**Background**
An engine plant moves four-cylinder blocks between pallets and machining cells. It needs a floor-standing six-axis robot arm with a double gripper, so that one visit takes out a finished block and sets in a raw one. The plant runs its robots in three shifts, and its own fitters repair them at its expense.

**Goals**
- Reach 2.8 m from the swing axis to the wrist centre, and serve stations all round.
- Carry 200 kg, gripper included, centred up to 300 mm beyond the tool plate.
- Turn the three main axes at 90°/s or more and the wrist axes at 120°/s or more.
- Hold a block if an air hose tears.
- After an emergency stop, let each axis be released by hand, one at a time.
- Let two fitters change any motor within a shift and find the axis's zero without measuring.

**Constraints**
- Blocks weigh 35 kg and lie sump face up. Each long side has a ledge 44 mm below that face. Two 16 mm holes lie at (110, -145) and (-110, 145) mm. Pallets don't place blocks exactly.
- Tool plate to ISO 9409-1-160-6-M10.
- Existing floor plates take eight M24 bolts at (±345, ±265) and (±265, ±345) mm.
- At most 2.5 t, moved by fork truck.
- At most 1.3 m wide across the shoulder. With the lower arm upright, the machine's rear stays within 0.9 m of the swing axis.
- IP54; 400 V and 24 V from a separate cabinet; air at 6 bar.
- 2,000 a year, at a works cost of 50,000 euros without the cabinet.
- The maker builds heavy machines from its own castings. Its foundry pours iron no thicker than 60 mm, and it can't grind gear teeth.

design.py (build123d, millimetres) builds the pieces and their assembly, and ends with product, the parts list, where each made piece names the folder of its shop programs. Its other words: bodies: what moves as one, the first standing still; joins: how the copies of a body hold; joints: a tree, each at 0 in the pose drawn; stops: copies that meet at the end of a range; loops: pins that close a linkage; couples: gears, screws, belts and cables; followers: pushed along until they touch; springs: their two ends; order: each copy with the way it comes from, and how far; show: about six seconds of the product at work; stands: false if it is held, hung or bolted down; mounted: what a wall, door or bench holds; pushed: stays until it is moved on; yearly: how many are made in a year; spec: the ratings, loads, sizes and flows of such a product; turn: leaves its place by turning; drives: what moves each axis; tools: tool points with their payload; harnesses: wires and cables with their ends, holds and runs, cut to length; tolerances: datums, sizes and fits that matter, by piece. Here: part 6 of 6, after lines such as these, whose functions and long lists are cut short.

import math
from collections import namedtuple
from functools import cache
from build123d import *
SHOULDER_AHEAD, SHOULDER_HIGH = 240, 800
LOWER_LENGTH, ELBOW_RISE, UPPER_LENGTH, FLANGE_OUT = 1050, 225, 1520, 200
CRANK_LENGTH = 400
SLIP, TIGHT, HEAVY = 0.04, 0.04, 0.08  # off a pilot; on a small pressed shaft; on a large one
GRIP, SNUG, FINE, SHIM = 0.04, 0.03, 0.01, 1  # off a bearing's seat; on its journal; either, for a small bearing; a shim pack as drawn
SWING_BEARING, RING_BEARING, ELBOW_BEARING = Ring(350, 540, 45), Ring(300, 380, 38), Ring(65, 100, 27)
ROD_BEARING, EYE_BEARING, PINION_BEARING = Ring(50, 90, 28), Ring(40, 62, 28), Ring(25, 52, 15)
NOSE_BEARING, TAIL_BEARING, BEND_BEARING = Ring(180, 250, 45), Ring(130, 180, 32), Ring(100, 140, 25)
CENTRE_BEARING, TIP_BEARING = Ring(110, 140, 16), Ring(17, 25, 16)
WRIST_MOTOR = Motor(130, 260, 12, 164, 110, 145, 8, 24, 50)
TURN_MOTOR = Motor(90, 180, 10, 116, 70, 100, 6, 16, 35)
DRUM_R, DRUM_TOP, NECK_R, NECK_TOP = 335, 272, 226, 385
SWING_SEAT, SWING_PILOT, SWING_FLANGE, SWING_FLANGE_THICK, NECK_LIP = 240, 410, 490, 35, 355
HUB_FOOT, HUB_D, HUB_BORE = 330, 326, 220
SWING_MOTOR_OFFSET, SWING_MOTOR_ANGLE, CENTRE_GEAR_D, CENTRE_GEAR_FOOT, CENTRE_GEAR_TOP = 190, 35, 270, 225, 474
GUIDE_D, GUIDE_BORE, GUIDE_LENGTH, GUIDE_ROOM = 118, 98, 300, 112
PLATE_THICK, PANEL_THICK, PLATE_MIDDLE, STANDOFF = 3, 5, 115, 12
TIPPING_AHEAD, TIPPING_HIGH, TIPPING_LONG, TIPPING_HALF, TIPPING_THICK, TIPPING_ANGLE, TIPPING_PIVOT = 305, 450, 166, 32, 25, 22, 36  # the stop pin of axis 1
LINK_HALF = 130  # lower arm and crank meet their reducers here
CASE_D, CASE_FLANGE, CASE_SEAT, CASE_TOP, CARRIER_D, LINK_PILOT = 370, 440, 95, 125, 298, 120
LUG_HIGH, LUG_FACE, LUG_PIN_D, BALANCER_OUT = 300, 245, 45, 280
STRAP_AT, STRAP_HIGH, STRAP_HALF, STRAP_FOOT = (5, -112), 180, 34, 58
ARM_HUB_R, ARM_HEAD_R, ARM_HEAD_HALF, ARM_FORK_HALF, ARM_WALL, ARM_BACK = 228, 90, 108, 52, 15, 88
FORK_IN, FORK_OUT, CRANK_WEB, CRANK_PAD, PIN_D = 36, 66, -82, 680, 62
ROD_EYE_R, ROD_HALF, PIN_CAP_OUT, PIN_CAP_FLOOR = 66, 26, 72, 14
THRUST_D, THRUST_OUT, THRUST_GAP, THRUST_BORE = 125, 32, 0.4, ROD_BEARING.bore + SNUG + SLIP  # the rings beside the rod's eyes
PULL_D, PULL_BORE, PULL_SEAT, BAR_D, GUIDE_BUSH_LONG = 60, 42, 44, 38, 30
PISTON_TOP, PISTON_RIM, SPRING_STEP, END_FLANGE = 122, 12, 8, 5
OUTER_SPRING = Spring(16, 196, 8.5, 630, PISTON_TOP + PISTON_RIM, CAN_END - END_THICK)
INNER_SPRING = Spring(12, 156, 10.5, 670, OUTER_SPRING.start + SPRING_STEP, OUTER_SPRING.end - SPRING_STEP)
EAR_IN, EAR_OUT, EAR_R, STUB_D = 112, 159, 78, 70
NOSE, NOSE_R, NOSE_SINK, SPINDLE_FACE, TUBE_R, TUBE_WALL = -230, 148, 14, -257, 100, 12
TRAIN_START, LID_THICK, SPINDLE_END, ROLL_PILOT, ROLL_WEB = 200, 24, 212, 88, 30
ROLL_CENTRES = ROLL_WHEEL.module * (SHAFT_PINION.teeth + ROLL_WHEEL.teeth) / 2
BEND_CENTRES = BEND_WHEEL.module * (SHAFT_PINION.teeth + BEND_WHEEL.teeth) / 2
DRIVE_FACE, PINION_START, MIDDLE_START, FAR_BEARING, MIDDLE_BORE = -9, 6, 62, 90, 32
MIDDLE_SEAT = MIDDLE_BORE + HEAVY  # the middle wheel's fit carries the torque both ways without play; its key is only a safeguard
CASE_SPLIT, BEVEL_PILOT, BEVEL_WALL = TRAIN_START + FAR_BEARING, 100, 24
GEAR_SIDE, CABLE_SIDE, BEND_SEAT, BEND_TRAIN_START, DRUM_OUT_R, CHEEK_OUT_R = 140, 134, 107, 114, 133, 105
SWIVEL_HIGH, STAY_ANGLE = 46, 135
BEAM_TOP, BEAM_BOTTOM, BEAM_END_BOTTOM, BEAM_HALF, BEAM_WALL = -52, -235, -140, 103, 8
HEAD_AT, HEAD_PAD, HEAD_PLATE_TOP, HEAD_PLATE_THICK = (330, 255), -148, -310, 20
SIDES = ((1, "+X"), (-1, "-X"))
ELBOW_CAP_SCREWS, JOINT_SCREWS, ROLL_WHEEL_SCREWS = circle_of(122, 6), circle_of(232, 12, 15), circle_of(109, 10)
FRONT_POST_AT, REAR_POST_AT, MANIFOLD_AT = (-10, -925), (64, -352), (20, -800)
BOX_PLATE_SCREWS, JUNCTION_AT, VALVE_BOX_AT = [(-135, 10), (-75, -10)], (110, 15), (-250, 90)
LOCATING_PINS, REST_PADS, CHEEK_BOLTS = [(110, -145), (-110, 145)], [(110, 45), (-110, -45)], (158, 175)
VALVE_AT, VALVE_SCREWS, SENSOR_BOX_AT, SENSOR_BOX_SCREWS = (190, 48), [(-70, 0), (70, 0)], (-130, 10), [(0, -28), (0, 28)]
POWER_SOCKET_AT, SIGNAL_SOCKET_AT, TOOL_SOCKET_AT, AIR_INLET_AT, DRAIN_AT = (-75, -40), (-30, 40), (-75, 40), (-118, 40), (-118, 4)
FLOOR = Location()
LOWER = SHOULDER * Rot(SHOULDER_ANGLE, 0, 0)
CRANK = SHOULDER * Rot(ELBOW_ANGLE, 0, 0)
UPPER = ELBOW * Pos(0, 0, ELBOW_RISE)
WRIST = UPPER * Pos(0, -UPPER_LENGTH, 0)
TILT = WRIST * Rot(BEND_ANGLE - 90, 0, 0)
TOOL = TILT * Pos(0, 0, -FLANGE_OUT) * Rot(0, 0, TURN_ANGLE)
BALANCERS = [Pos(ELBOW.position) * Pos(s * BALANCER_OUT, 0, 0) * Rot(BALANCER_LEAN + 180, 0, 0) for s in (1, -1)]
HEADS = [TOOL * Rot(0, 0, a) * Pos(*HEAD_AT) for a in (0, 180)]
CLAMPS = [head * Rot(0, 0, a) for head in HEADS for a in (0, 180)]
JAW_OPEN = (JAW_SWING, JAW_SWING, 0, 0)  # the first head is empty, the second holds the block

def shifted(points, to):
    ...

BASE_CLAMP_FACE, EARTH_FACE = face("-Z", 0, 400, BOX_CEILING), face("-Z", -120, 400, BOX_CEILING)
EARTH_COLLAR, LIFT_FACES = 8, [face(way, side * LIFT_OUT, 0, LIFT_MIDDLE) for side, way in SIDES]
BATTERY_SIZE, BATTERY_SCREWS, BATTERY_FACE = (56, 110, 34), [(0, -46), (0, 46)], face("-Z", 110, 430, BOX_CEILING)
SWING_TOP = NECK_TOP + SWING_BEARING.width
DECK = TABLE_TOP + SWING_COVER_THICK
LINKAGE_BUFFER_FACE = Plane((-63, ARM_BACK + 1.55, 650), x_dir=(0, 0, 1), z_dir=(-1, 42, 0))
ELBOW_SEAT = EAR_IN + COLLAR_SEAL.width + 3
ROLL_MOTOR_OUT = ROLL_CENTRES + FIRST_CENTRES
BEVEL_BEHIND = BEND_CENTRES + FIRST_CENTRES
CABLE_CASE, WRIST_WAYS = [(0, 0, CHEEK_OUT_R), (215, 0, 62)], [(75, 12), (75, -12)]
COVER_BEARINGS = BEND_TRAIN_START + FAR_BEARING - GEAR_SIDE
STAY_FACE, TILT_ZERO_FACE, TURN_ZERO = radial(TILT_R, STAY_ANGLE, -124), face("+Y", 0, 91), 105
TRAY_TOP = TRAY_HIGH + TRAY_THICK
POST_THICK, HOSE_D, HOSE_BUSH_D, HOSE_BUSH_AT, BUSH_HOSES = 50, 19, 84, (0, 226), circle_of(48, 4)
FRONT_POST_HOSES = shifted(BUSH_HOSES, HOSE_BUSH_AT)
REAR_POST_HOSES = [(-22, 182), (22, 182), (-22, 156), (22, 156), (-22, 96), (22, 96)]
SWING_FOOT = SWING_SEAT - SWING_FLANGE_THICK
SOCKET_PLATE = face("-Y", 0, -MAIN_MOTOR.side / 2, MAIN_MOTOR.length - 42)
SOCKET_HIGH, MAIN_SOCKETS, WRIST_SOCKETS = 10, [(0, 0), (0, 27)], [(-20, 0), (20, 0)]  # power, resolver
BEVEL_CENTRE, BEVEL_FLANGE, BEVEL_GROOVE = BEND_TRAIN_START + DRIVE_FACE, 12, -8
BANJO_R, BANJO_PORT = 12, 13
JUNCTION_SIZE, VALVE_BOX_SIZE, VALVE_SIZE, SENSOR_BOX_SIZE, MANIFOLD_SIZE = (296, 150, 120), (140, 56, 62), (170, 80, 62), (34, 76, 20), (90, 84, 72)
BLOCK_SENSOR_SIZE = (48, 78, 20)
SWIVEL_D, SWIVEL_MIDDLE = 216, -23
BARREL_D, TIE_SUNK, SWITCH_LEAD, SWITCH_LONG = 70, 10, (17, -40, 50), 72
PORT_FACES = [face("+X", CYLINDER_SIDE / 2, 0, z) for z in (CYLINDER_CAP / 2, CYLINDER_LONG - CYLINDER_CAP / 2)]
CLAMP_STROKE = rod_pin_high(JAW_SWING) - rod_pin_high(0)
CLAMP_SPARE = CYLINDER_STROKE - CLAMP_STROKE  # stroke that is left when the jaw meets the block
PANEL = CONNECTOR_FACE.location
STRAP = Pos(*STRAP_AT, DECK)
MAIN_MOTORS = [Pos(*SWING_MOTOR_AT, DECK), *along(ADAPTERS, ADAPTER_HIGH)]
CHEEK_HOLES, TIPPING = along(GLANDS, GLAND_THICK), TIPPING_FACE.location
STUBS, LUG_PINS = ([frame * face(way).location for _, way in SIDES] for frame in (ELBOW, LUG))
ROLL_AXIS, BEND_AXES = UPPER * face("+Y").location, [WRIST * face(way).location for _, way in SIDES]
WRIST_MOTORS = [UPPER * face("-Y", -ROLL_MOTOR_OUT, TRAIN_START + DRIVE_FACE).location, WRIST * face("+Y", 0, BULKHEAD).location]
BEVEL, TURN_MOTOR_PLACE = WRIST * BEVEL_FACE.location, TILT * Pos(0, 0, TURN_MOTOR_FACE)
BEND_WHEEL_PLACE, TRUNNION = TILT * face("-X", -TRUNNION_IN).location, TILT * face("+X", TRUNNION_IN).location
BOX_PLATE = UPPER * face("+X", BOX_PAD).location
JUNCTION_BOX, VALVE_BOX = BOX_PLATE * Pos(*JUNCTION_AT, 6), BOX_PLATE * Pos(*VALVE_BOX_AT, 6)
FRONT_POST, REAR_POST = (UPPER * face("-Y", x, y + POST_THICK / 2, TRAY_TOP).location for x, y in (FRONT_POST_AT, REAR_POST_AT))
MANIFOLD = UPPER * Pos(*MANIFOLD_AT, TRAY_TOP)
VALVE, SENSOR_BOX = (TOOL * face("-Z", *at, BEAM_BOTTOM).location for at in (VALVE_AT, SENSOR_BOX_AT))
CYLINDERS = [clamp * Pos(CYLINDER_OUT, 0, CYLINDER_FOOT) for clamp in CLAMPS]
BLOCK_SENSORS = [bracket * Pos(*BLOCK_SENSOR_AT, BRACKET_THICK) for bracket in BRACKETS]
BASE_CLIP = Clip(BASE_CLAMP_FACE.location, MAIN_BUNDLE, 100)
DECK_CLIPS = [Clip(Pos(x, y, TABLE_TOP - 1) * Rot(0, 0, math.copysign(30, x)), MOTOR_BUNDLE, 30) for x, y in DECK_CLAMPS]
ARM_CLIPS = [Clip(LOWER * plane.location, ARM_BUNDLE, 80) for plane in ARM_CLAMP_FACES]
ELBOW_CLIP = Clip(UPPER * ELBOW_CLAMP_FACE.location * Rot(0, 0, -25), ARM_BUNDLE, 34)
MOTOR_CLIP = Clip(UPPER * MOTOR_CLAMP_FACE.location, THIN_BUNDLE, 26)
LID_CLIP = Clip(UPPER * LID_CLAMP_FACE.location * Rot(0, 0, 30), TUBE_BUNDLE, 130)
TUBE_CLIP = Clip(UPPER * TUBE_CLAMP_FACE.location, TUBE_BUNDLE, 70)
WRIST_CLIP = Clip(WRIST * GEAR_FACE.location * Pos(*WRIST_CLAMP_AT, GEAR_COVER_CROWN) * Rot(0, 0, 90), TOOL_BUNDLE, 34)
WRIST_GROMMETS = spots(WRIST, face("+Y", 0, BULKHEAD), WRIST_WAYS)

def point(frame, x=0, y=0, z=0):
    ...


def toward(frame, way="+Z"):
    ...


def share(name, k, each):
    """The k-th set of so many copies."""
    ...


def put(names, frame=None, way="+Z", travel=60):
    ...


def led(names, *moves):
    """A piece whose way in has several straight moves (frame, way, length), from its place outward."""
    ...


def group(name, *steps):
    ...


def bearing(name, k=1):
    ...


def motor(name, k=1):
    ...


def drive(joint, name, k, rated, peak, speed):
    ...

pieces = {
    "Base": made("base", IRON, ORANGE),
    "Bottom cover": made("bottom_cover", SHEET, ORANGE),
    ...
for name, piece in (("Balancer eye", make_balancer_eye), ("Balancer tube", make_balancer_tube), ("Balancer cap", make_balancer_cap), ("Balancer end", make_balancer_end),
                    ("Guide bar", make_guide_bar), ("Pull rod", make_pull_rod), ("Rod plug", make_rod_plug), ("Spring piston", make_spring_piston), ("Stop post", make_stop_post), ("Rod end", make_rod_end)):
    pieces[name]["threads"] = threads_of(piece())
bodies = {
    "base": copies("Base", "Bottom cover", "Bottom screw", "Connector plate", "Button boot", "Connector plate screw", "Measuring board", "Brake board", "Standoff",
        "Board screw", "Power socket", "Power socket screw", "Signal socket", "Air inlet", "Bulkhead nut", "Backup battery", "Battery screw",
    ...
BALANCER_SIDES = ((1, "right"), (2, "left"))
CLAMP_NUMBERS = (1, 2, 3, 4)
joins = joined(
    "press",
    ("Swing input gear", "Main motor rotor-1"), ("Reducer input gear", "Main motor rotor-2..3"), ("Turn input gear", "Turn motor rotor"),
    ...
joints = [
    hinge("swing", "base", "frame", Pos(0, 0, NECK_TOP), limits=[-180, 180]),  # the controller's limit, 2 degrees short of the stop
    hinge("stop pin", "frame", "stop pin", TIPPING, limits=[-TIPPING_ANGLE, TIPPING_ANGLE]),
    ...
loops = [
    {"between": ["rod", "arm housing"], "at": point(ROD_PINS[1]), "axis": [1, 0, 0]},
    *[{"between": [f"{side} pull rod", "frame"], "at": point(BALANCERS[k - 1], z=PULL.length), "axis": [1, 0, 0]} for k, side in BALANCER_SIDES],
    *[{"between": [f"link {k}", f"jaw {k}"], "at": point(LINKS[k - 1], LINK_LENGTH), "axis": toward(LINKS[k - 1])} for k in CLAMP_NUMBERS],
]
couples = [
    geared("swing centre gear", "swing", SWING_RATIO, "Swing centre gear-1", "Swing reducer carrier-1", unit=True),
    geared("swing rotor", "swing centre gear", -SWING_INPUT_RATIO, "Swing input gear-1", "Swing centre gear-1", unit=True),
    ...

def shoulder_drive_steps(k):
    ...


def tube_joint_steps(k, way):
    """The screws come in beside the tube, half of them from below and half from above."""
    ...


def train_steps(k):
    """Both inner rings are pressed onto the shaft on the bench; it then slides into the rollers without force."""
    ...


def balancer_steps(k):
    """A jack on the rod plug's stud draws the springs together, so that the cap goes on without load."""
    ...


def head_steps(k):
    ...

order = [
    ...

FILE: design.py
    group("pedestal", put("Frame"), put("Stop pin", FLOOR, "-Z", 160), put("Stop sleeve", TIPPING, travel=160), put("Stop sleeve screw", TIPPING, travel=180),
          put(bearing("Swing"), FLOOR, "-Z", 120), put("Outer ring screw", FLOOR, "-Z", 80), put("Base", FLOOR, "-Z", 120), put("Inner ring screw", FLOOR, "-Z", 200),
          put("@swing reducer", FLOOR, "-Z", 350), put("Swing hub screw", FLOOR, "-Z", 170), put("Swing case screw", FLOOR, "-Z", 80),
          put(["Base cable clamp", "Earth stud", "Backup battery"], FLOOR, "-Z", 230), put("Battery screw", FLOOR, "-Z")),
    put("@pedestal"),
    group("centre gear", put("Swing centre gear"), put(bearing("Centre"), FLOOR)),
    put("@centre gear", FLOOR, travel=940), put(["Cover dowel-5", "Cover diamond pin"], FLOOR), put("Swing cover", FLOOR, travel=700), put("Swing cover screw", FLOOR), put("Guide tube", FLOOR, travel=320),
    group("swing motor", put(motor("Main")), put("Main motor O-ring-1", FLOOR, "-Z", 80), put("Swing input gear", FLOOR, "-Z")),
    put("@swing motor", FLOOR, travel=100), put(share("Main motor screw", 1, 4), FLOOR, travel=320),
    put(["Swing grommet", "Harness bracket", "Stop post", "Crank buffer", "Deck cable clamp", "Oil plug-5..6"], FLOOR), put(["Harness bracket screw", "Bracket grommet", "Shoulder buffer", "Rear buffer"], FLOOR),
    *[put(names, LUG_PINS[k - 1]) for k in (1, 2) for names in ([f"Balancer pin-{k}", f"Gland plate-{k}"], [share("Gland screw", k, 2), f"Cheek grommet-{k}"])],
    group("lower arm", put("Lower arm"), put("Linkage buffer", LOWER * LINKAGE_BUFFER_FACE.location), led("Arm cable clamp-2", (LOWER, "-Y", 14), (LOWER, "-Z", 1000)), led("Arm cable clamp-1", (LOWER, "-Y", 14), (LOWER, "-Z", 700)),
          led("Crank", (CRANK, "+X", 50), (CRANK, "+Y", 450)), put(bearing("Ring"), FLOOR, "-X")),
    put("@lower arm", FLOOR, travel=620),
    *shoulder_drive_steps(1), *shoulder_drive_steps(2),
    group("roll motor", put(motor("Wrist")), put("Wrist motor O-ring-1", ROLL_AXIS), put("Motor pinion-1", ROLL_AXIS)),
    group("gear lid", put("Gear lid"), put(["Sleeve seal", "Pinion tip bearing-1", "Pinion bearing outer ring-2"], ROLL_AXIS, "-Z")),
    train_steps(1)[0],
    group("arm housing", put("Arm housing"), put(bearing("Nose"), ROLL_AXIS, "-Z", 80), put("Nose seal", ROLL_AXIS, "-Z"), put("Roll spindle", ROLL_AXIS, "-Z", 480), put(bearing("Tail"), ROLL_AXIS, travel=120),
          put("Pinion bearing outer ring-1", ROLL_AXIS, travel=100), put(["Roll shim", "Roll O-ring"], ROLL_AXIS, travel=100), put("Roll wheel", ROLL_AXIS, travel=100), put("Roll wheel screw", ROLL_AXIS, travel=100), put("Cable sleeve", ROLL_AXIS, travel=100), train_steps(1)[1],
          put("Cover dowel-1..2", ROLL_AXIS), put("@gear lid", ROLL_AXIS, travel=200), put(["Gear lid screw", "Lid cable clamp", "Oil plug-7..8"], ROLL_AXIS),
          put("@roll motor", ROLL_AXIS, "-Z", 140), put(share("Wrist motor screw", 1, 4), ROLL_AXIS, "-Z", 300), put("Motor cable clamp", UPPER), put(["Elbow cable clamp", "Grease nipple-5..6"], UPPER, "-Z"), put("Joint dowel-1", ROLL_AXIS, "-Z")),
    put("@arm housing", UPPER, travel=250),
    *[step for k, at in enumerate(STUBS, 1) for step in (put(f"Stub shaft-{k}", at, travel=120), put(f"Collar seal-{k}", at, travel=200), put(bearing("Elbow", k), at, travel=200), put(f"Elbow shim-{k}", at, travel=170), put(f"Elbow cap-{k}", at, travel=170),
                                                         put([f"Elbow seal-{k}", share("Elbow cap screw", k, len(ELBOW_CAP_SCREWS))], at, travel=170))],
    group("rod", put("Parallel rod"), put(bearing("Rod", 1), FLOOR, "+X"), put(bearing("Rod", 2), FLOOR, "+X"), put("Thrust ring", FLOOR, "-X")),
    led("@rod", (CRANK, "+Y", 150), (LOWER, "+Z", 300)),
    put("Rod pin", FLOOR, "+X", 140), put("Pin cap", FLOOR, "-X", 80), put("Rod pin screw", FLOOR, "-X"),
    put(["Counterweight dowel", "Counterweight diamond pin"], CRANK, "+Y"), put("Counterweight", CRANK, "+Y"), put("Counterweight screw", CRANK, "+Y", 200),
    *balancer_steps(1), *balancer_steps(2),
    group("tube", put("Arm tube"), led("Tube cable clamp", (UPPER, "+Z", 20), (UPPER, "+Y", 450)), put("Tray gasket", UPPER)),
    put("@tube", ROLL_AXIS, "-Z"), *tube_joint_steps(1, "-Y"),
    group("turn motor", put(motor("Turn")), put("Turn motor O-ring", TILT, "-Z"), put("Turn input gear", TILT, "-Z")),
    group("bend motor", put(motor("Wrist", 2)), put("Wrist motor O-ring-2", ROLL_AXIS, "-Z"), put("Motor key", WRIST, "+X")),
    group("wrist gear cover", put("Wrist gear cover"), put(["Pinion tip bearing-2", "Pinion bearing outer ring-4"], BEVEL, "-Z")),
    group("tilt housing", put("Tilt housing"), put(["Turn reducer case", "Turn reducer carrier"], TILT, "-Z", 90), put("Turn case screw", TILT, "-Z"), put("Tool flange", TILT, "-Z"),
          put(["Flange screw", "Tool dowel-1"], TILT, "-Z"), put("@turn motor", TILT, travel=240), put("Turn motor screw", TILT, travel=220), put("Stay screw", TILT * STAY_FACE.location)),
    group("bevel gearbox", put(["Bevel gearbox case", "Bevel gearbox output", "Bevel gearbox input"]), put("Motor pinion-2", BEVEL), put("Bevel O-ring", BEVEL, "-Z", 160)),
    train_steps(2)[0],
    group("cable trunnion", put("Cable trunnion"), put("Bend shim", TRUNNION, "-Z"), put("Bend bearing inner ring-1", TRUNNION, "-Z")),
    group("bend wheel", put("Bend wheel"), put("Bend bearing inner ring-2", BEVEL, "-Z")),
    group("wrist", put("Wrist housing"), *[step for k, at in enumerate(BEND_AXES, 1) for step in (put(f"Bend seal-{k}", at), put(f"Bend bearing outer ring-{k}", at))], put("Pinion bearing outer ring-3", BEVEL),
          put("@tilt housing", WRIST, "-Y", 280), put("@cable trunnion", TRUNNION), put("Trunnion screw", TRUNNION), put("@bend wheel", BEVEL), put("Bend wheel screw", BEVEL, travel=100),
          put("@bevel gearbox", BEVEL, travel=200), put("Bevel gearbox screw", BEVEL), train_steps(2)[1], put("Cover dowel-3..4", BEVEL), put("@wrist gear cover", BEVEL, travel=90),
          put(["Gear cover screw", "Wrist hose clamp", "Oil plug-9..10"], BEVEL, travel=90), put(["Wrist grommet", "Joint dowel-2"], ROLL_AXIS, travel=130), put("@bend motor", ROLL_AXIS, travel=170), put(share("Wrist motor screw", 2, 4), ROLL_AXIS, travel=300)),
    put("@wrist", ROLL_AXIS, "-Z", 200), *tube_joint_steps(2, "+Y"),
    group("hose tray", put("Hose tray"), put(["Front post", "Rear post", "Manifold"], UPPER), put("Post screw", UPPER, "-Z"), put("Hose bush", FRONT_POST)),
    put("@hose tray", UPPER), put("Tray screw", UPPER),
    put("Box plate", BOX_PLATE), put("Box plate screw", BOX_PLATE), put(["Junction box", "Sensor relay box"], BOX_PLATE), put("Box screw", BOX_PLATE, travel=140),
    group("connector plate", put("Connector plate"), put(["Power socket", "Signal socket", "Air inlet", "Drain union", "Button boot"], PANEL), put("Button guard", PANEL), put(["Power socket screw", "Guard screw"], PANEL),
          put(["Bulkhead nut", "Standoff"], PANEL, "-Z"), put(["Measuring board", "Brake board"], PANEL, "-Z"), put("Board screw", PANEL, "-Z")),
    put("@connector plate", PANEL), put("Connector plate screw", PANEL),
    put("Bottom cover", FLOOR, "-Z"), put("Bottom screw", FLOOR, "-Z"),  # the robot is built on a stand that is open below, and is shut once its harness lies in the base
    put("Frame cover", FLOOR, "-Y"), put(["Frame cover screw", "Warning plate"], FLOOR, "-Y"), put("Warning plate screw", FLOOR, "-Y"),
    put("Wrist cable cover", TRUNNION), put("Cable cover screw", TRUNNION), put("Motor cap", TILT), put("Motor cap screw", TILT, travel=90),
    group("beam", put("Gripper beam"), put("Tool dowel-2", TILT), put("Tool dowel-3..6", TILT, "-Z")),
    put(["Swivel rotor", "Swivel stator"], TILT, "-Z", 110), put("@beam", TILT, "-Z"), put("Beam washer", TILT, "-Z", 200), put("Beam screw", TILT, "-Z", 280),
    put(["Hole plug", "Valve island", "Sensor box"], TILT, "-Z"), put("Valve screw", TILT, "-Z", 90),
    *head_steps(1), *head_steps(2),
]


def close_fits(*fits, datums=(), faces=()):
    """Each fit: a point on its axis, its diameter, its band as an ISO grade or as plus and minus, and perhaps its position's zone. Each face: a point, and plus and minus."""
    rounds = [{"at": list(at), "d": round(d, 3), "size": band if isinstance(band, str) else [-band, band], **({"position": zone[0]} if zone else {})} for at, d, band, *zone in fits]
    return {"general": "ISO 2768-mK", **({"datums": [list(at) for at in datums]} if datums else {}), "features": rounds + [{"at": list(at), "place": band} for at, band in faces]}


def both_sides(at, *fit):
    return [((side * at[0], *at[1:]), *fit) for side, _ in SIDES]


def small_seat(at, size):
    """Within K7, for an outer ring whose load stands still; with its k5 journal an NJ205 C3 keeps some of its play."""
    return at, size.outside - FINE, 0.01, 0.05


tolerances = {
    "Base": close_fits(((0, 0, NECK_TOP + 2), SWING_BEARING.bore - SLIP, "h8"), datums=[(210, 0, NECK_TOP)], faces=[((245, 0, SWING_SEAT + SHIM), 0.2)]),
    "Frame": close_fits(((0, 0, SWING_TOP - 10), SWING_BEARING.outside + SLIP, "H8"), ((0, 0, HUB_FOOT + 4), HUB_BORE, "H8"), *both_sides((LINK_HALF + CASE_SEAT - 10, -SHOULDER_AHEAD, SHOULDER_HIGH), CASE_D, "H8"),
                        *both_sides((LUG_FACE - 20, -SHOULDER_AHEAD, SHOULDER_HIGH + LUG_HIGH), LUG_PIN_D, "H8"), datums=[(0, 264, SWING_TOP)], faces=[((0, 155, HUB_FOOT), 0.1)]),
    "Swing cover": close_fits(((0, 0, 10), GUIDE_D, 0.02)),
    "Guide tube": close_fits(((0, 0, -10), GUIDE_D + HEAVY, "js7"), ((0, 0, CENTRE_GEAR_TOP - DECK - 8), CENTRE_BEARING.bore - 2 * FINE, "js7")),
    "Lower arm": close_fits(((10 - LINK_HALF, 0, 0), RING_BEARING.outside - GRIP, 0.03), *both_sides((ARM_HEAD_HALF - 20, 0, LOWER_LENGTH), STUB_D, 0.017)),
    "Crank": close_fits(((10 - LINK_HALF, 0, 0), RING_BEARING.bore + GRIP, 0.028), *both_sides((FORK_OUT - 10, CRANK_LENGTH, 0), PIN_D, "H8")),
    "Parallel rod": close_fits(*[((0, 0, high), ROD_BEARING.outside - GRIP, 0.018) for high in (0, LOWER_LENGTH)],
                               datums=[(ROD_HALF, ROD_EYE_R - 10, 0)], faces=[((-ROD_HALF, ROD_EYE_R - 10, high), 0.1) for high in (0, LOWER_LENGTH)]),
    "Thrust ring": close_fits(datums=[(PIN_D / 2 - 3, 0, ROD_BEARING.width / 2)], faces=[((THRUST_D / 2 - 10, 0, ROD_HALF + THRUST_GAP), 0.05)]),
    "Balancer pin": close_fits(((0, 0, LUG_FACE - 20), LUG_PIN_D + HEAVY, "js6")),
    "Rod pin": close_fits(((0, 0, FORK_OUT - 10), PIN_D + HEAVY, "js6"), ((0, 0, 0), ROD_BEARING.bore + SNUG, "js6")),
    "Stub shaft": close_fits(((0, 0, ARM_HEAD_HALF - 20), STUB_D + HEAVY, "js6"), ((0, 0, ELBOW_SEAT + 10), ELBOW_BEARING.bore + SNUG, "js6")),
    "Pull rod": close_fits(((0, 0, PISTON_TOP + 10), PULL_SEAT, "H8")),
    "Guide bush": close_fits(((0, 0, 10), PULL_SEAT + 1.5 * TIGHT, "js7")),
    "Arm housing": close_fits(((0, NOSE + 30, 0), NOSE_BEARING.outside - GRIP, 0.025), ((0, SPINDLE_END - 15, 0), TAIL_BEARING.outside - GRIP, 0.023), *both_sides((EAR_OUT - 20, 0, -ELBOW_RISE), ELBOW_BEARING.outside - GRIP, 0.02),
                              *both_sides((FORK_OUT - 10, CRANK_LENGTH, -ELBOW_RISE), PIN_D, "H8"), small_seat((-ROLL_CENTRES, TRAIN_START + 8, 0), PINION_BEARING)),
    "Gear lid": close_fits(small_seat((-ROLL_CENTRES, 0, 8), PINION_BEARING), small_seat((-ROLL_MOTOR_OUT, 0, 8), TIP_BEARING)),
    "Pinion shaft": close_fits(*[((0, 0, z + 8), PINION_BEARING.bore + FINE, "h5") for z in (0, FAR_BEARING)], ((0, 0, MIDDLE_START + 14), MIDDLE_SEAT, "h5")),
    "Middle wheel": close_fits(((0, 0, 12), MIDDLE_BORE, "H6")),
    "Motor pinion": close_fits(((0, 0, FAR_BEARING), TIP_BEARING.bore - FINE, "js5")),
    "Roll spindle": close_fits(((0, 0, 60), NOSE_BEARING.bore + GRIP, 0.015), ((0, 0, SPINDLE_END - SPINDLE_FACE - 15), TAIL_BEARING.bore + GRIP, 0.015)),
    "Wrist housing": close_fits(*both_sides((BEND_SEAT + 10, 0, 0), BEND_BEARING.outside - GRIP, 0.02), small_seat((-BEND_TRAIN_START - 8, BEND_CENTRES, 0), PINION_BEARING),
                                ((8 - BEVEL_CENTRE, BEVEL_BEHIND, 0), BEVEL_PILOT, "H7", 0.04)),
    "Wrist gear cover": close_fits(small_seat((BEND_CENTRES, 0, COVER_BEARINGS + 8), PINION_BEARING), small_seat((BEVEL_BEHIND, 0, COVER_BEARINGS + 8), TIP_BEARING)),
    "Head plate": close_fits(*[((*at, HEAD_PLATE_THICK / 2), 16, "H7", 0.1) for at in LOCATING_PINS]),
    "together": [["Arm housing", "Gear lid"], ["Wrist housing", "Wrist gear cover"]],
}

# ================================================================ wiring
# The cabinet holds the drives, the fuses of every rail, the contactors and the stop chains, which cut the drives and drop the brakes. Its cables end at the connector plate.
#   400 V, three phases for each axis: drive > power socket > power cable > motor; 14 A for axes 1 to 3, 6 A for 4 and 5, 3.2 A for 6.
#   Earth: the base has its own stud; frame, arm housing, wrist and tilt housing are earthed by the core of the motor that is bolted to each.
#   24 V, 4.7 A for the brakes (BRAKE24), through the contactors of both stop chains: power socket > brake board J1; a transistor for each brake, J2 to J7 > brake cable > motor.
#   24 V, 1.8 A for the six release buttons (AUX24), which stays on after a stop: power socket > brake board J1; a button switches both ends of its brake's coil.
#   24 V, 0.2 A for measuring: signal socket > measuring board J1, backed by 7.2 V on J2; J3 to J8 > screened cable > resolver and thermistor; the screens end on way 9.
#   Each motor has a 630 V power plug for phases, earth and brake, and a plug of its own for the resolver.
#   24 V, 1 A and bus for the gripper: tool socket > junction box > manifold > swivel > valve island > sensors.
#   Air, 6 bar: inlet > manifold > swivel > valve island > three hoses to each compliance unit: two pass on to its clamp cylinders, one locks it.
#   A check valve on each cylinder shuts the closing air in until the opening line has pressure, so a torn hose leaves the block clamped.
def end(copy, by, frame, at=(), way="+Z", **more):
    return {"on": copy, "by": by, "at": point(frame, *at), "out": toward(frame, way), **more}


def held(copy, frame, at=(), way="+Z"):
    return {"by": copy, "at": point(frame, *at), "along": toward(frame, way)}


def clipped(copy, clip):
    return held(copy, clip.place, (0, 0, clip.high), "+Y")


def via(frame, *points):
    return [point(frame, *at) for at in points]


def tied(*way):
    return {"via": list(way), "cover": "ties"}


def cable(kind, start, finish, cores):
    return {"kind": kind[0], "d": kind[1], "from": start, "to": finish, **({"cores": [[net, str(a), str(b), *rest] for net, a, b, *rest in cores]} if cores else {})}


def line(name, after, kind, start, finish, way, holds=None, cores=None):
    """A harness of one hose or cable."""
    return {"name": name, "after": after, "ends": {"a": start, "b": finish}, "holds": holds or {}, "runs": [["a", *way, "b"]], "cables": [cable(kind, "a", "b", cores)]}


MAIN_CABLE, WRIST_CABLE, BRAKE_CABLE = ("4x4 robot cable 600 V", 10.8), ("4x1 robot cable 600 V", 6.7), ("2x0.34 robot cable", 4.6)
SIGNAL_CABLE, TOOL_CABLE, SENSOR_CABLE = ("4x2x0.14 screened twisted-pair robot cable", 5.4), ("4x0.25 screened robot cable", 5.2), ("4x0.14 cable", 4)
TURN_CABLE, DRAIN_HOSE, PILOT_TUBE = ("4x2x0.08 screened twisted-pair PTFE robot cable", 4), ("black NBR oil hose", 12), ("white PU hose", 4)
AIR_HOSE, RED_HOSE, HEAD_HOSE, BLACK_HOSE, WHITE_TUBE = ("black PU hose", 8), ("red rubber air hose", HOSE_D), ("red rubber air hose", 17), ("black rubber air hose", 14), ("white PU hose", 8)
MOTOR_AMPS, BRAKE_AMPS, AXES = (14, 14, 14, 6, 6, 3.2), (0.9, 0.9, 0.9, 0.7, 0.7, 0.5), range(1, 7)
POWER_PLUG, RESOLVER_PLUG, INLINE_PLUG = "M23 6", "M12 12", "M17 7"


def power_cores(k):
    cores = ((f"U{k}", 1, "black"), (f"V{k}", 2, "brown"), (f"W{k}", 6, "grey"), ("PE", 3, "green-yellow"))
    return [(net, 4 * k - 4 + way, pin, colour, MOTOR_AMPS[k - 1] * (net != "PE")) for way, (net, pin, colour) in enumerate(cores, 1)]


def brake_cores(k):
    return [(f"FEED{k}", 1, 4, "red", BRAKE_AMPS[k - 1]), (f"BRAKE{k}", 2, 5, "blue", BRAKE_AMPS[k - 1])]


def resolver_cores(k):
    nets = f"EXC_P EXC_N SIN{k}_P SIN{k}_N COS{k}_P COS{k}_N PTC{k - 1} PTC{k} GND".split()
    return [(net, pin, pin, colour, 0.03) for pin, (net, colour) in enumerate(zip(nets, "white brown green yellow grey pink blue red screen".split()), 1)]


def tool_cores(first=0, second=0):
    return [(net, pin + first, pin + second, colour, amps) for pin, (net, colour, amps) in enumerate((("TOOL24", "brown", 1), ("TOOL_A", "white", 0.05), ("TOOL0", "blue", 1), ("TOOL_B", "black", 0.05)), 1)]


def sensor_cores(first, second):
    return [("TOOL24", 1, 1, "brown", 0.1), (second, 2, 2, "white", 0.01), ("TOOL0", 3, 3, "blue", 0.1), (first, 4, 4, "black", 0.01)]


def wires(start, finish, cores, size):
    return [[net, f"{start}.{a}", f"{finish}.{b}", f"{size} {colour}", amps] for net, a, b, colour, amps in cores]


def pin_to_pin(cores):
    return [(net, pin, pin, colour, amps) for net, _, pin, colour, amps in cores]


def inline(k, by, way, mates, **more):
    return {"by": by, "at": point(UPPER, *INLINE_AT[k]), "out": toward(UPPER, way), "mates": mates, "body": "tube", **more}


PLUG_KINDS = (("motor", POWER_PLUG), ("feedback", RESOLVER_PLUG))
SOCKETS = [at * SOCKET_PLATE.offset(SOCKET_HIGH).location for at in MAIN_MOTORS]
INLINE_AT = [(52, -800, -34), (58, -800, 8)]
# In the base the bundle lies in a spiral, which opens and shuts as axis 1 turns and takes most of the turn as bending.
SWING_LOOP = [(60, 280, 70), (180, 190, 40), (250, 0, 30), (170, -165, 30), (0, -225, 30), (-150, -150, 30), (-200, 0, 30), (-130, 130, 30), (0, 170, 30), (140, 0, 35), (60, -80, 60), (0, -30, 130), (0, 0, 220)]
THROUGH_HATCH = {"after": "Tube joint screw-24"}
main_harness = {
    "name": "Main", "after": "@tube",
    "ends": {
        "power": {**end("Connector plate-1", "heavy-duty 32", PANEL, (*POWER_SOCKET_AT, PANEL_THICK - 12), "-Z", amps=16, mm2=4), "drawn": "Power socket-1"},
        "tool": {**end("Connector plate-1", "M23 12", PANEL, (*TOOL_SOCKET_AT, PANEL_THICK - 14), "-Z", keyed="insert turned 120 degrees"), "drawn": "Signal socket-2"},
        "inlet": end("Air inlet-1", "fitting", PANEL, (*AIR_INLET_AT, PANEL_THICK - 14), "-Z"),
        "earth": end("Earth stud-1", "ring M6", FLOOR * Pos(EARTH_FACE.offset(EARTH_COLLAR).origin), way="+Y", row=[0, 0, -1]),
        "feed": {"board": "Brake board-1", "ref": "J1"},
        **{f"brake{k}": {"board": "Brake board-1", "ref": f"J{k + 1}", "keyed": f"sleeve numbered {k}"} for k in AXES},
        **{f"resolver{k}": {"board": "Measuring board-1", "ref": f"J{k + 2}", "keyed": f"sleeve numbered {k}"} for k in AXES},
        "motor1": end("Main motor case-1", POWER_PLUG, SOCKETS[0], MAIN_SOCKETS[0], exit=[0, 0, -1], after="Main motor screw-4"),
        "feedback1": end("Main motor case-1", RESOLVER_PLUG, SOCKETS[0], MAIN_SOCKETS[1], after="Main motor screw-4"),
        **{f"{name}{k}": end(f"Main motor case-{k}", plug, SOCKETS[k - 1], at, fitted_in_place=True) for k in (2, 3) for (name, plug), at in zip(PLUG_KINDS, MAIN_SOCKETS)},
        **{f"{name}{k + 3}": end(f"Wrist motor case-{k}", plug, WRIST_MOTORS[k - 1], (*at, WRIST_MOTOR.length), **more) for k, more in ((1, {}), (2, THROUGH_HATCH)) for (name, plug), at in zip(PLUG_KINDS, WRIST_SOCKETS)},
        "motor6": inline(0, INLINE_PLUG, "+Y", "Wrist power.inline", **THROUGH_HATCH),
        "feedback6": inline(1, RESOLVER_PLUG, "+Y", "Wrist resolver.inline", **THROUGH_HATCH),
        "junction": end("Junction box-1", "M17 8", JUNCTION_BOX, (JUNCTION_SIZE[0] / 2, -30, 50), "+X"),
        "manifold": end("Manifold-1", "M12 4", MANIFOLD, (-MANIFOLD_AT[0] - 9, 0), "-Z"),
        "air": end("Manifold-1", "fitting", MANIFOLD, (-MANIFOLD_AT[0] + 12, 0), "-Z"),
    },
    "holds": {
        "base": clipped("Base cable clamp-1", BASE_CLIP),
        "swing": held("Swing grommet-1", FLOOR, (0, 0, DECK - 3)),
        **{f"cheek{k}": held(f"Cheek grommet-{k}", CHEEK_HOLES[k - 1], (0, 0, -4)) for k in (1, 2)},
        **{f"deck{k}": clipped(f"Deck cable clamp-{k}", DECK_CLIPS[k - 1]) for k in (1, 2)},
        "fork0": {"at": point(SOCKETS[0], 0, -115, 28), "along": toward(FLOOR)},
        **{f"fork{k}": {"at": point(SOCKETS[k], 0, 0, 112), "along": toward(SOCKETS[k])} for k in (1, 2)},
        "bracket": held("Bracket grommet-1", STRAP, (0, 0, STRAP_HIGH + 1)),
        **{f"arm{k}": clipped(f"Arm cable clamp-{k}", ARM_CLIPS[k - 1]) for k in (1, 2)},
        "elbow": clipped("Elbow cable clamp-1", ELBOW_CLIP),
        "case": clipped("Motor cable clamp-1", MOTOR_CLIP),
        "lid": clipped("Lid cable clamp-1", LID_CLIP),
        "tube": clipped("Tube cable clamp-1", TUBE_CLIP),
    },
    "runs": [
        tied("power", 260, "base"), ["tool", 255, "base"], ["inlet", 270, "base"], ["power", 240, "earth"], ["power", 160, *via(PANEL, (-20, 0, -50)), "feed"],
        *[[f"{plug}{k}", length + 7 * k, "base"] for plug, length in (("brake", 214), ("resolver", 225)) for k in AXES],
        {"via": ["base", 2350, *via(FLOOR, *SWING_LOOP), "swing"], "cover": "braid"},
        tied("swing", 230, *via(FLOOR, (35, -10, 555), (115, -10, 555)), "fork0"), ["fork0", 105, "motor1"], ["fork0", 175, *via(FLOOR, (155, -48, 720)), "feedback1"],
        *[["swing", 235, *via(FLOOR, (side * 25, -25, DECK + 42), (side * 80, -95, DECK + 20)), f"deck{k}", 195, f"cheek{k}"] for k, side in ((1, 1), (2, -1))],
        *[{"via": [f"cheek{k}", 280, *via(FLOOR, (side * 380, -SHOULDER_AHEAD, 503), (side * 480, -SHOULDER_AHEAD, 525)), f"fork{k}"], "cover": "red sleeve"} for k, side in ((1, 1), (2, -1))],
        *[[f"fork{k}", length, f"{name}{k + 1}"] for k in (1, 2) for name, length in (("motor", 49), ("feedback", 85))],
        tied("swing", 220, "bracket"),
        ["bracket", 675, *via(LOWER, (5, 40, 150)), "arm1"],
        tied("arm1", 275, "arm2"),
        ["arm2", 610, *via(LOWER, (20, -10, 960), (0, 50, 1060)), "elbow"],
        ["elbow", 495, *via(UPPER, (-160, 335, -110), (-170, 345, 90)), "case"],
        ["case", 580, *via(UPPER, (-200, 0, 125), (-250, -190, 70)), "motor4"], ["case", 545, *via(UPPER, (-185, 0, 120), (-220, -160, 60)), "feedback4"],
        ["elbow", 560, *via(UPPER, (-100, 340, -150), (100, 375, -110), (210, 370, -40)), "junction"],
        tied("elbow", 305, *via(UPPER, (-140, 370, -188)), "lid"),
        ["lid", 1240, *via(UPPER, (-12, 400, -16), (0, 300, 0), (0, -200, 0)), "tube"],
        ["tube", 275, "motor5"], ["tube", 300, "feedback5"], ["tube", 130, "motor6"], ["tube", 150, "feedback6"], ["tube", 210, "manifold"], ["tube", 240, "air"],
    ],
    "wires": wires("power", "feed", [("BRAKE24", 25, 1, "red", 2.4), ("BRAKE24", 26, 2, "red", 2.4), ("RELEASE", 27, 3, "white", 0.01), ("AUX24", 30, 4, "orange", 1.8),
                                     ("GND", 28, 5, "blue", 2.4), ("GND", 29, 6, "blue", 2.4)], "0.75 mm2 flex")
             + wires("power", "earth", [("PE", 32, 1, "green-yellow", 0)], "2.5 mm2 flex"),
    "cables": [
        *[cable(MAIN_CABLE if k < 4 else WRIST_CABLE, "power", f"motor{k}", power_cores(k)) for k in AXES],
        *[cable(BRAKE_CABLE, f"brake{k}", f"motor{k}", brake_cores(k)) for k in AXES],
        *[cable(SIGNAL_CABLE, f"resolver{k}", f"feedback{k}", resolver_cores(k)) for k in AXES],
        cable(TOOL_CABLE, "tool", "junction", tool_cores()), cable(TOOL_CABLE, "junction", "manifold", tool_cores(4)), cable(AIR_HOSE, "inlet", "air", None),
    ],
}


def wrist_harness(name, k, plugs, mates, socket, lengths, **conductors):
    """One of the two lines of axis 6: from its plug in the tube, through the bulkhead, the cable cover and the trunnion, to the turn motor."""
    x, z = WRIST_WAYS[k][0], -WRIST_WAYS[k][1]
    way = via(WRIST, (x, 255, z), (110, 218, z), (143, 180, z), (144, 60, z), (115, 0, z / 2)) + via(TILT, (72, z, 0), (54, z, 50), (50, z, 105))
    return {"name": name, "after": "Wrist motor screw-8", "holds": {"way": held(f"Wrist grommet-{k + 1}", WRIST_GROMMETS[k], (0, 0, -4))},
            "ends": {"inline": inline(k, plugs[0], "-Y", mates, fitted_in_place=True),
                     "motor": end("Turn motor case-1", plugs[1], TURN_MOTOR_PLACE, (*socket, TURN_MOTOR.length), row=toward(TILT, "+Y"))},
            "runs": [tied("inline", lengths[0], *via(WRIST, (x, 600, z), (x, 400, z)), "way"), ["way", lengths[1], *way, "motor"]], **conductors}


wrist_harnesses = [
    wrist_harness("Wrist power", 0, (INLINE_PLUG, "Mini-Fit 2x3"), "Main.motor6", (22, -14), (390, 620), wires=wires("inline", "motor", pin_to_pin(power_cores(6) + brake_cores(6)), "AWG20 PTFE 600 V")),
    wrist_harness("Wrist resolver", 1, (RESOLVER_PLUG, "Micro-Fit 2x5"), "Main.feedback6", (0, 14), (390, 655), cables=[cable(TURN_CABLE, "inline", "motor", resolver_cores(6))]),
]

panel_harnesses = [
    {"name": "Signal", "after": "Board screw-8", "runs": [["socket", 120, *via(PANEL, (-5, 10, -55)), "board"]],
     "ends": {"socket": {**end("Connector plate-1", "M23 12", PANEL, (*SIGNAL_SOCKET_AT, PANEL_THICK - 14), "-Z"), "drawn": "Signal socket-1"}, "board": {"board": "Measuring board-1", "ref": "J1"}},
     "wires": wires("socket", "board", [(net, pin, pin, colour, 0.2) for pin, (net, colour) in enumerate(zip("+24V GND BUS_A BUS_B PTC0 PTC6".split(), "red blue white brown green yellow".split()), 1)], "0.34 mm2 flex")},
    {"name": "Battery", "after": "Battery screw-2", "runs": [["pack", 150, "board"]],
     "ends": {"pack": end("Backup battery-1", "lead", BATTERY_FACE.location, (16, -BATTERY_SIZE[1] / 2, 20), "-Y"), "board": {"board": "Measuring board-1", "ref": "J2"}},
     "wires": wires("pack", "board", [("BAT", 1, 1, "red", 0.05), ("GND", 2, 2, "black", 0.05)], "0.34 mm2 flex")},
    line("Swing drain", "@tube", DRAIN_HOSE, end("Swing reducer case-1", "fitting", FLOOR, (-60, 175, SWING_FOOT), "-Z"), end("Drain union-1", "fitting", PANEL, (*DRAIN_AT, PANEL_THICK - 14), "-Z"), [500, *via(FLOOR, (-85, 290, 120))]),
]


def spare_loop(k, rear, front, top, crown, length):
    """A spare length of the hose pack: from the manifold through the rear post, over both posts and back through the front one."""
    (xr, zr), (xf, zf) = shifted([REAR_POST_HOSES[rear]], (REAR_POST_AT[0], TRAY_TOP))[0], shifted([FRONT_POST_HOSES[front]], (FRONT_POST_AT[0], TRAY_TOP))[0]
    holds = {name: held(by, post, (*hole, POST_THICK / 2)) for name, by, post, hole in (("rear", "Rear post-1", REAR_POST, REAR_POST_HOSES[rear]), ("front", "Hose bush-1", FRONT_POST, FRONT_POST_HOSES[front]))}
    over = via(UPPER, (xr + crown[0] / 2, -245, zr + 75), (xr + crown[0], -340, zr + 150), (xr + crown[0] / 2, -600, crown[1]), (xf + crown[0] / 2, -930, zf + 125), (xf + crown[0] / 4, -1010, zf + 65))
    return line(f"Hose loop {k}", "Tray screw-3", RED_HOSE, end("Manifold-1", "fitting", MANIFOLD, (22 * k - 55, MANIFOLD_SIZE[1] / 2, 50), "+Y"), end("Manifold-1", "fitting", MANIFOLD, (*top, MANIFOLD_SIZE[2])),
                [445, "rear", 1090, *over, "front", length], holds)


STATOR_PORT = TILT * Pos(0, 0, SWIVEL_MIDDLE - FLANGE_OUT)
hose_pack = [
    *[spare_loop(k, *sizes) for k, sizes in enumerate(((0, 2, (-33, 15), (10, 480), 238), (2, 1, (-9, 22), (20, 440), 263), (1, 0, (16, 28), (50, 450), 248), (3, 3, (0, -10), (110, 350), 200)), 1)],
    line("Relay box", "Box screw-6", TOOL_CABLE, end("Junction box-1", "M8 4", BOX_PLATE, (JUNCTION_AT[0] - JUNCTION_SIZE[0] / 2, 0, 60), "-X"),
         end("Sensor relay box-1", "M8 4", VALVE_BOX, (30, -VALVE_BOX_SIZE[1] / 2, 40), "-Y"), [180], cores=tool_cores()),
    {"name": "Tool feed", "after": "Swivel stator-1",
     "ends": {"air": end("Manifold-1", "fitting", MANIFOLD, (-MANIFOLD_SIZE[0] / 2, -20, 30), "-X"), "bus": end("Manifold-1", "M8 4", MANIFOLD, (-MANIFOLD_SIZE[0] / 2, 15, 30), "-X"),
              "port": end("Swivel stator-1", "fitting", STATOR_PORT * Rot(0, 0, 174), (SWIVEL_D / 2,), "+X"), "rings": end("Swivel stator-1", "M8 4", STATOR_PORT * Rot(0, 0, 160), (SWIVEL_D / 2,), "+X")},
     "holds": {"clamp": clipped("Wrist hose clamp-1", WRIST_CLIP)},
     "runs": [*[[start, 640, *via(UPPER, (-150, -950, 110)), "clamp"] for start in ("air", "bus")], *[["clamp", 480, *via(WRIST, (-260, 20, -60), (-220, 10, -200)), finish] for finish in ("port", "rings")]],
     "cables": [cable(AIR_HOSE, "air", "port", None), cable(TOOL_CABLE, "bus", "rings", tool_cores())]},
]


def valve_port(by, at, way):
    return end("Valve island-1", by, TOOL * Pos(*VALVE_AT, BEAM_BOTTOM), at, way, keyed="numbered sleeve")


def unit_port(k, frame, angle, high):
    return end(f"Compliance unit-{k}", "fitting", frame * Rot(0, 0, angle), (80, 0, high), "+X")

def banjo_port(valve, k, way):
    return end(f"{valve} valve-{k}", "fitting", CYLINDERS[k - 1] * PORT_FACES[valve == "Check"].location, (BANJO_R * way[0], BANJO_R * way[1], BANJO_PORT), way)


LAST = "Block sensor screw-4"
gripper_lines = [
    line("Valve air", "Valve screw-4", AIR_HOSE, end("Swivel rotor-1", "fitting", TOOL, (0, -10, -SWIVEL_HIGH - 6), "-Z", after="Swivel rotor-1"), valve_port("fitting", (-VALVE_SIZE[0] / 2, -25, -48), "-X"), [325, *via(TOOL, (0, -5, BEAM_BOTTOM))]),
    line("Valve bus", "Valve screw-4", TOOL_CABLE, end("Swivel rotor-1", "lead", TOOL, (0, 10, -SWIVEL_HIGH - 6), "-Z"), valve_port("M8 4", (-VALVE_SIZE[0] / 2, 0, -48), "-X"), [300, *via(TOOL, (0, 6, BEAM_BOTTOM))], cores=tool_cores()),
    *[line(f"Far head hose {k + 1}", LAST, HEAD_HOSE, valve_port("fitting", (22 * k - 55, 25 - 10 * k, -VALVE_SIZE[2]), "-Z"), unit_port(2, CLAMPS[3], -60 - 16 * k, -200),
           [965 + 60 * k, *via(TOOL, (60, 60 - 10 * k, -385), (-80, 0 - 18 * k, -365), (-150, -125 - 12 * k, -260), (-196, -230, -130 + 19 * k), (-200, -370 - 15 * k, -130 + 12 * k))]) for k in range(3)],
    *[line(f"Near head hose {k + 1}", LAST, BLACK_HOSE, valve_port("fitting", (VALVE_SIZE[0] / 2, -22 * k, -40), "+X"), unit_port(1, HEADS[0], -80 + 20 * k, -215), [195 + 40 * k]) for k in range(2)],
    line("Near head hose 3", LAST, AIR_HOSE, valve_port("fitting", (VALVE_SIZE[0] / 2, 22, -25), "+X"), unit_port(1, HEADS[0], -104, -215), [160]),
    *[line(f"Clamp {k} {valve.lower()} tube", LAST, WHITE_TUBE, unit_port((k + 1) // 2, CLAMPS[k - 1], side * 35, -236), banjo_port(valve, k, (side, 0, 0)), [length])
      for k in CLAMP_NUMBERS for valve, side, length in (("Flow", -1, 230), ("Check", 1, 300))],
    *[line(f"Clamp {k} pilot tube", LAST, PILOT_TUBE, banjo_port("Flow", k, (0, 1, 0)), banjo_port("Check", k, (0, -1, 0)), [120]) for k in CLAMP_NUMBERS],
    *[line(f"Clamp {k} switch", LAST, SENSOR_CABLE, end(f"Cylinder switch-{k}", "lead", CYLINDERS[k - 1], SWITCH_LEAD, "-Z"), valve_port("M8 4", (x, side * VALVE_SIZE[1] / 2, -48), (0, side, 0)), [length, *via(TOOL, *way)], cores=sensor_cores(f"SHUT{k}", f"OPEN{k}"))
      for k, x, side, length, way in ((1, 60, 1, 395, [(480, 150, -270), (330, 135, -283)]), (2, -60, 1, 340, [(60, 300, -260), (50, 190, -283)]),
                                      (3, -66, -1, 805, [(-470, -120, -250), (-250, -70, -245), (40, -70, -260)]), (4, -40, -1, 480, [(-60, -300, -260), (20, -190, -280), (140, -90, -283)]))],
    *[line(f"Block sensor {k}", LAST, SENSOR_CABLE, end(f"Block sensor-{k}", "M8 4", BLOCK_SENSORS[k - 1], (0, BLOCK_SENSOR_SIZE[1] / 2, 11), "+Y"), valve_port("M8 4", (x, -VALVE_SIZE[1] / 2, -25), "-Y"), [length, *via(TOOL, *way)], cores=sensor_cores(f"BLOCK{k}", f"NO_BLOCK{k}"))
      for k, x, length, way in ((1, 60, 580, [(598, 190, -280), (480, 20, -260), (290, -60, -260)]), (2, -20, 385, [(-60, -200, -280), (130, -90, -260)]))],
    line("Pallet sensor", LAST, SENSOR_CABLE, end("Sensor box-1", "M8 4", SENSOR_BOX, (SENSOR_BOX_SIZE[0] / 2, 14, 10), "+X"), valve_port("M8 4", (-60, -VALVE_SIZE[1] / 2, -12), "-Y"), [250, *via(TOOL, (0, -35, -243), (100, -55, -245))], cores=sensor_cores("PALLET", "NO_PALLET")),
]

harnesses = [main_harness, *wrist_harnesses, *panel_harnesses, *hose_pack, *gripper_lines]

product = {
    "name": "Six-axis industrial robot arm with a double gripper",
    "yearly": 2000,
    "pieces": pieces,
    "bodies": bodies,
    "joins": joins,
    "joints": joints,
    "loops": loops,
    "couples": couples,
    "springs": [{"copy": f"{name} spring-{k}", "from": [f"{side} pull rod", point(BALANCERS[k - 1], z=spring.start)], "to": [f"{side} balancer", point(BALANCERS[k - 1], z=spring.end)]}
                for name, spring in (("Outer", OUTER_SPRING), ("Inner", INNER_SPRING)) for k, side in BALANCER_SIDES],
    "followers": [{"joint": "stop pin", "between": ["Stop pin-1", "Base-1"], "pushed": True}],
    "stops": [
        *[{"joint": "stop pin", "at": side * TIPPING_ANGLE, "between": ["Stop pin-1", "Frame-1"]} for side, _ in SIDES],
        *[{"joint": f"clamp {k}", "at": 0 if JAW_OPEN[k - 1] else CLAMP_STROKE, "between": [f"Cylinder piston-{k}", f"Cylinder rear cap-{k}"]} for k in CLAMP_NUMBERS],
        *[{"joint": f"clamp {k}", "at": -CLAMP_STROKE - CLAMP_SPARE, "between": [f"Cylinder piston-{k}", f"Cylinder front cap-{k}"]} for k in (1, 2)],
        *[{"joint": f"clamp {k}", "at": 0, "between": [f"Clamp jaw-{k}", "Engine block-1"]} for k in (3, 4)],
    ],
    # With 200 kg, gripper included, 300 beyond the flange, balancers and counterweight leave about 3700 N m to the shoulder and as much to the elbow.
    "drives": [
        drive("swing", "Main", 1, 4400, 11000, 100), drive("shoulder", "Main", 2, 4800, 12000, 90), drive("elbow", "Main", 3, 4800, 12000, 90),
        drive("roll", "Wrist", 1, 1170, 2600, 120), drive("bend", "Wrist", 2, 1350, 2600, 120), drive("turn", "Turn", 1, 500, 1400, 190),
        *[{"joint": f"clamp {k}", "by": [f"Cylinder barrel-{k}", f"Cylinder piston-{k}"], "rated": 1680, "peak": 1870, "speed": 100} for k in CLAMP_NUMBERS],
    ],
    "tools": [{"on": "Tool flange-1", "at": point(TOOL), "payload_kg": 200}],
    "harnesses": harnesses,
    "order": order,
    "show": [
        {"move": {"shoulder": 22, "elbow": 14, "bend": -14}, "seconds": 1.2},
        {"move": {"clamp 1": -CLAMP_STROKE, "clamp 2": -CLAMP_STROKE}, "seconds": 0.5},
        {"move": {"shoulder": -15, "elbow": -18, "bend": 18, "swing": 45, "turn": 180}, "seconds": 2},
        {"move": {"swing": 90, "shoulder": 20, "elbow": -5, "roll": 45, "bend": -45}, "seconds": 1.5},
        {"move": {"swing": 0, "shoulder": 0, "elbow": 0, "roll": 0, "bend": 0, "turn": 0, "clamp 1": 0, "clamp 2": 0}, "seconds": 2},
    ],
    "tolerances": tolerances,
    "stands": False,
    "mounted": ["Base-1"],
    "spec": {"grams": 2260000, "volts": 400, "watts": 7000, "ip": 54, "mates": [["Tool flange-1", "PCD 160"]]},
}
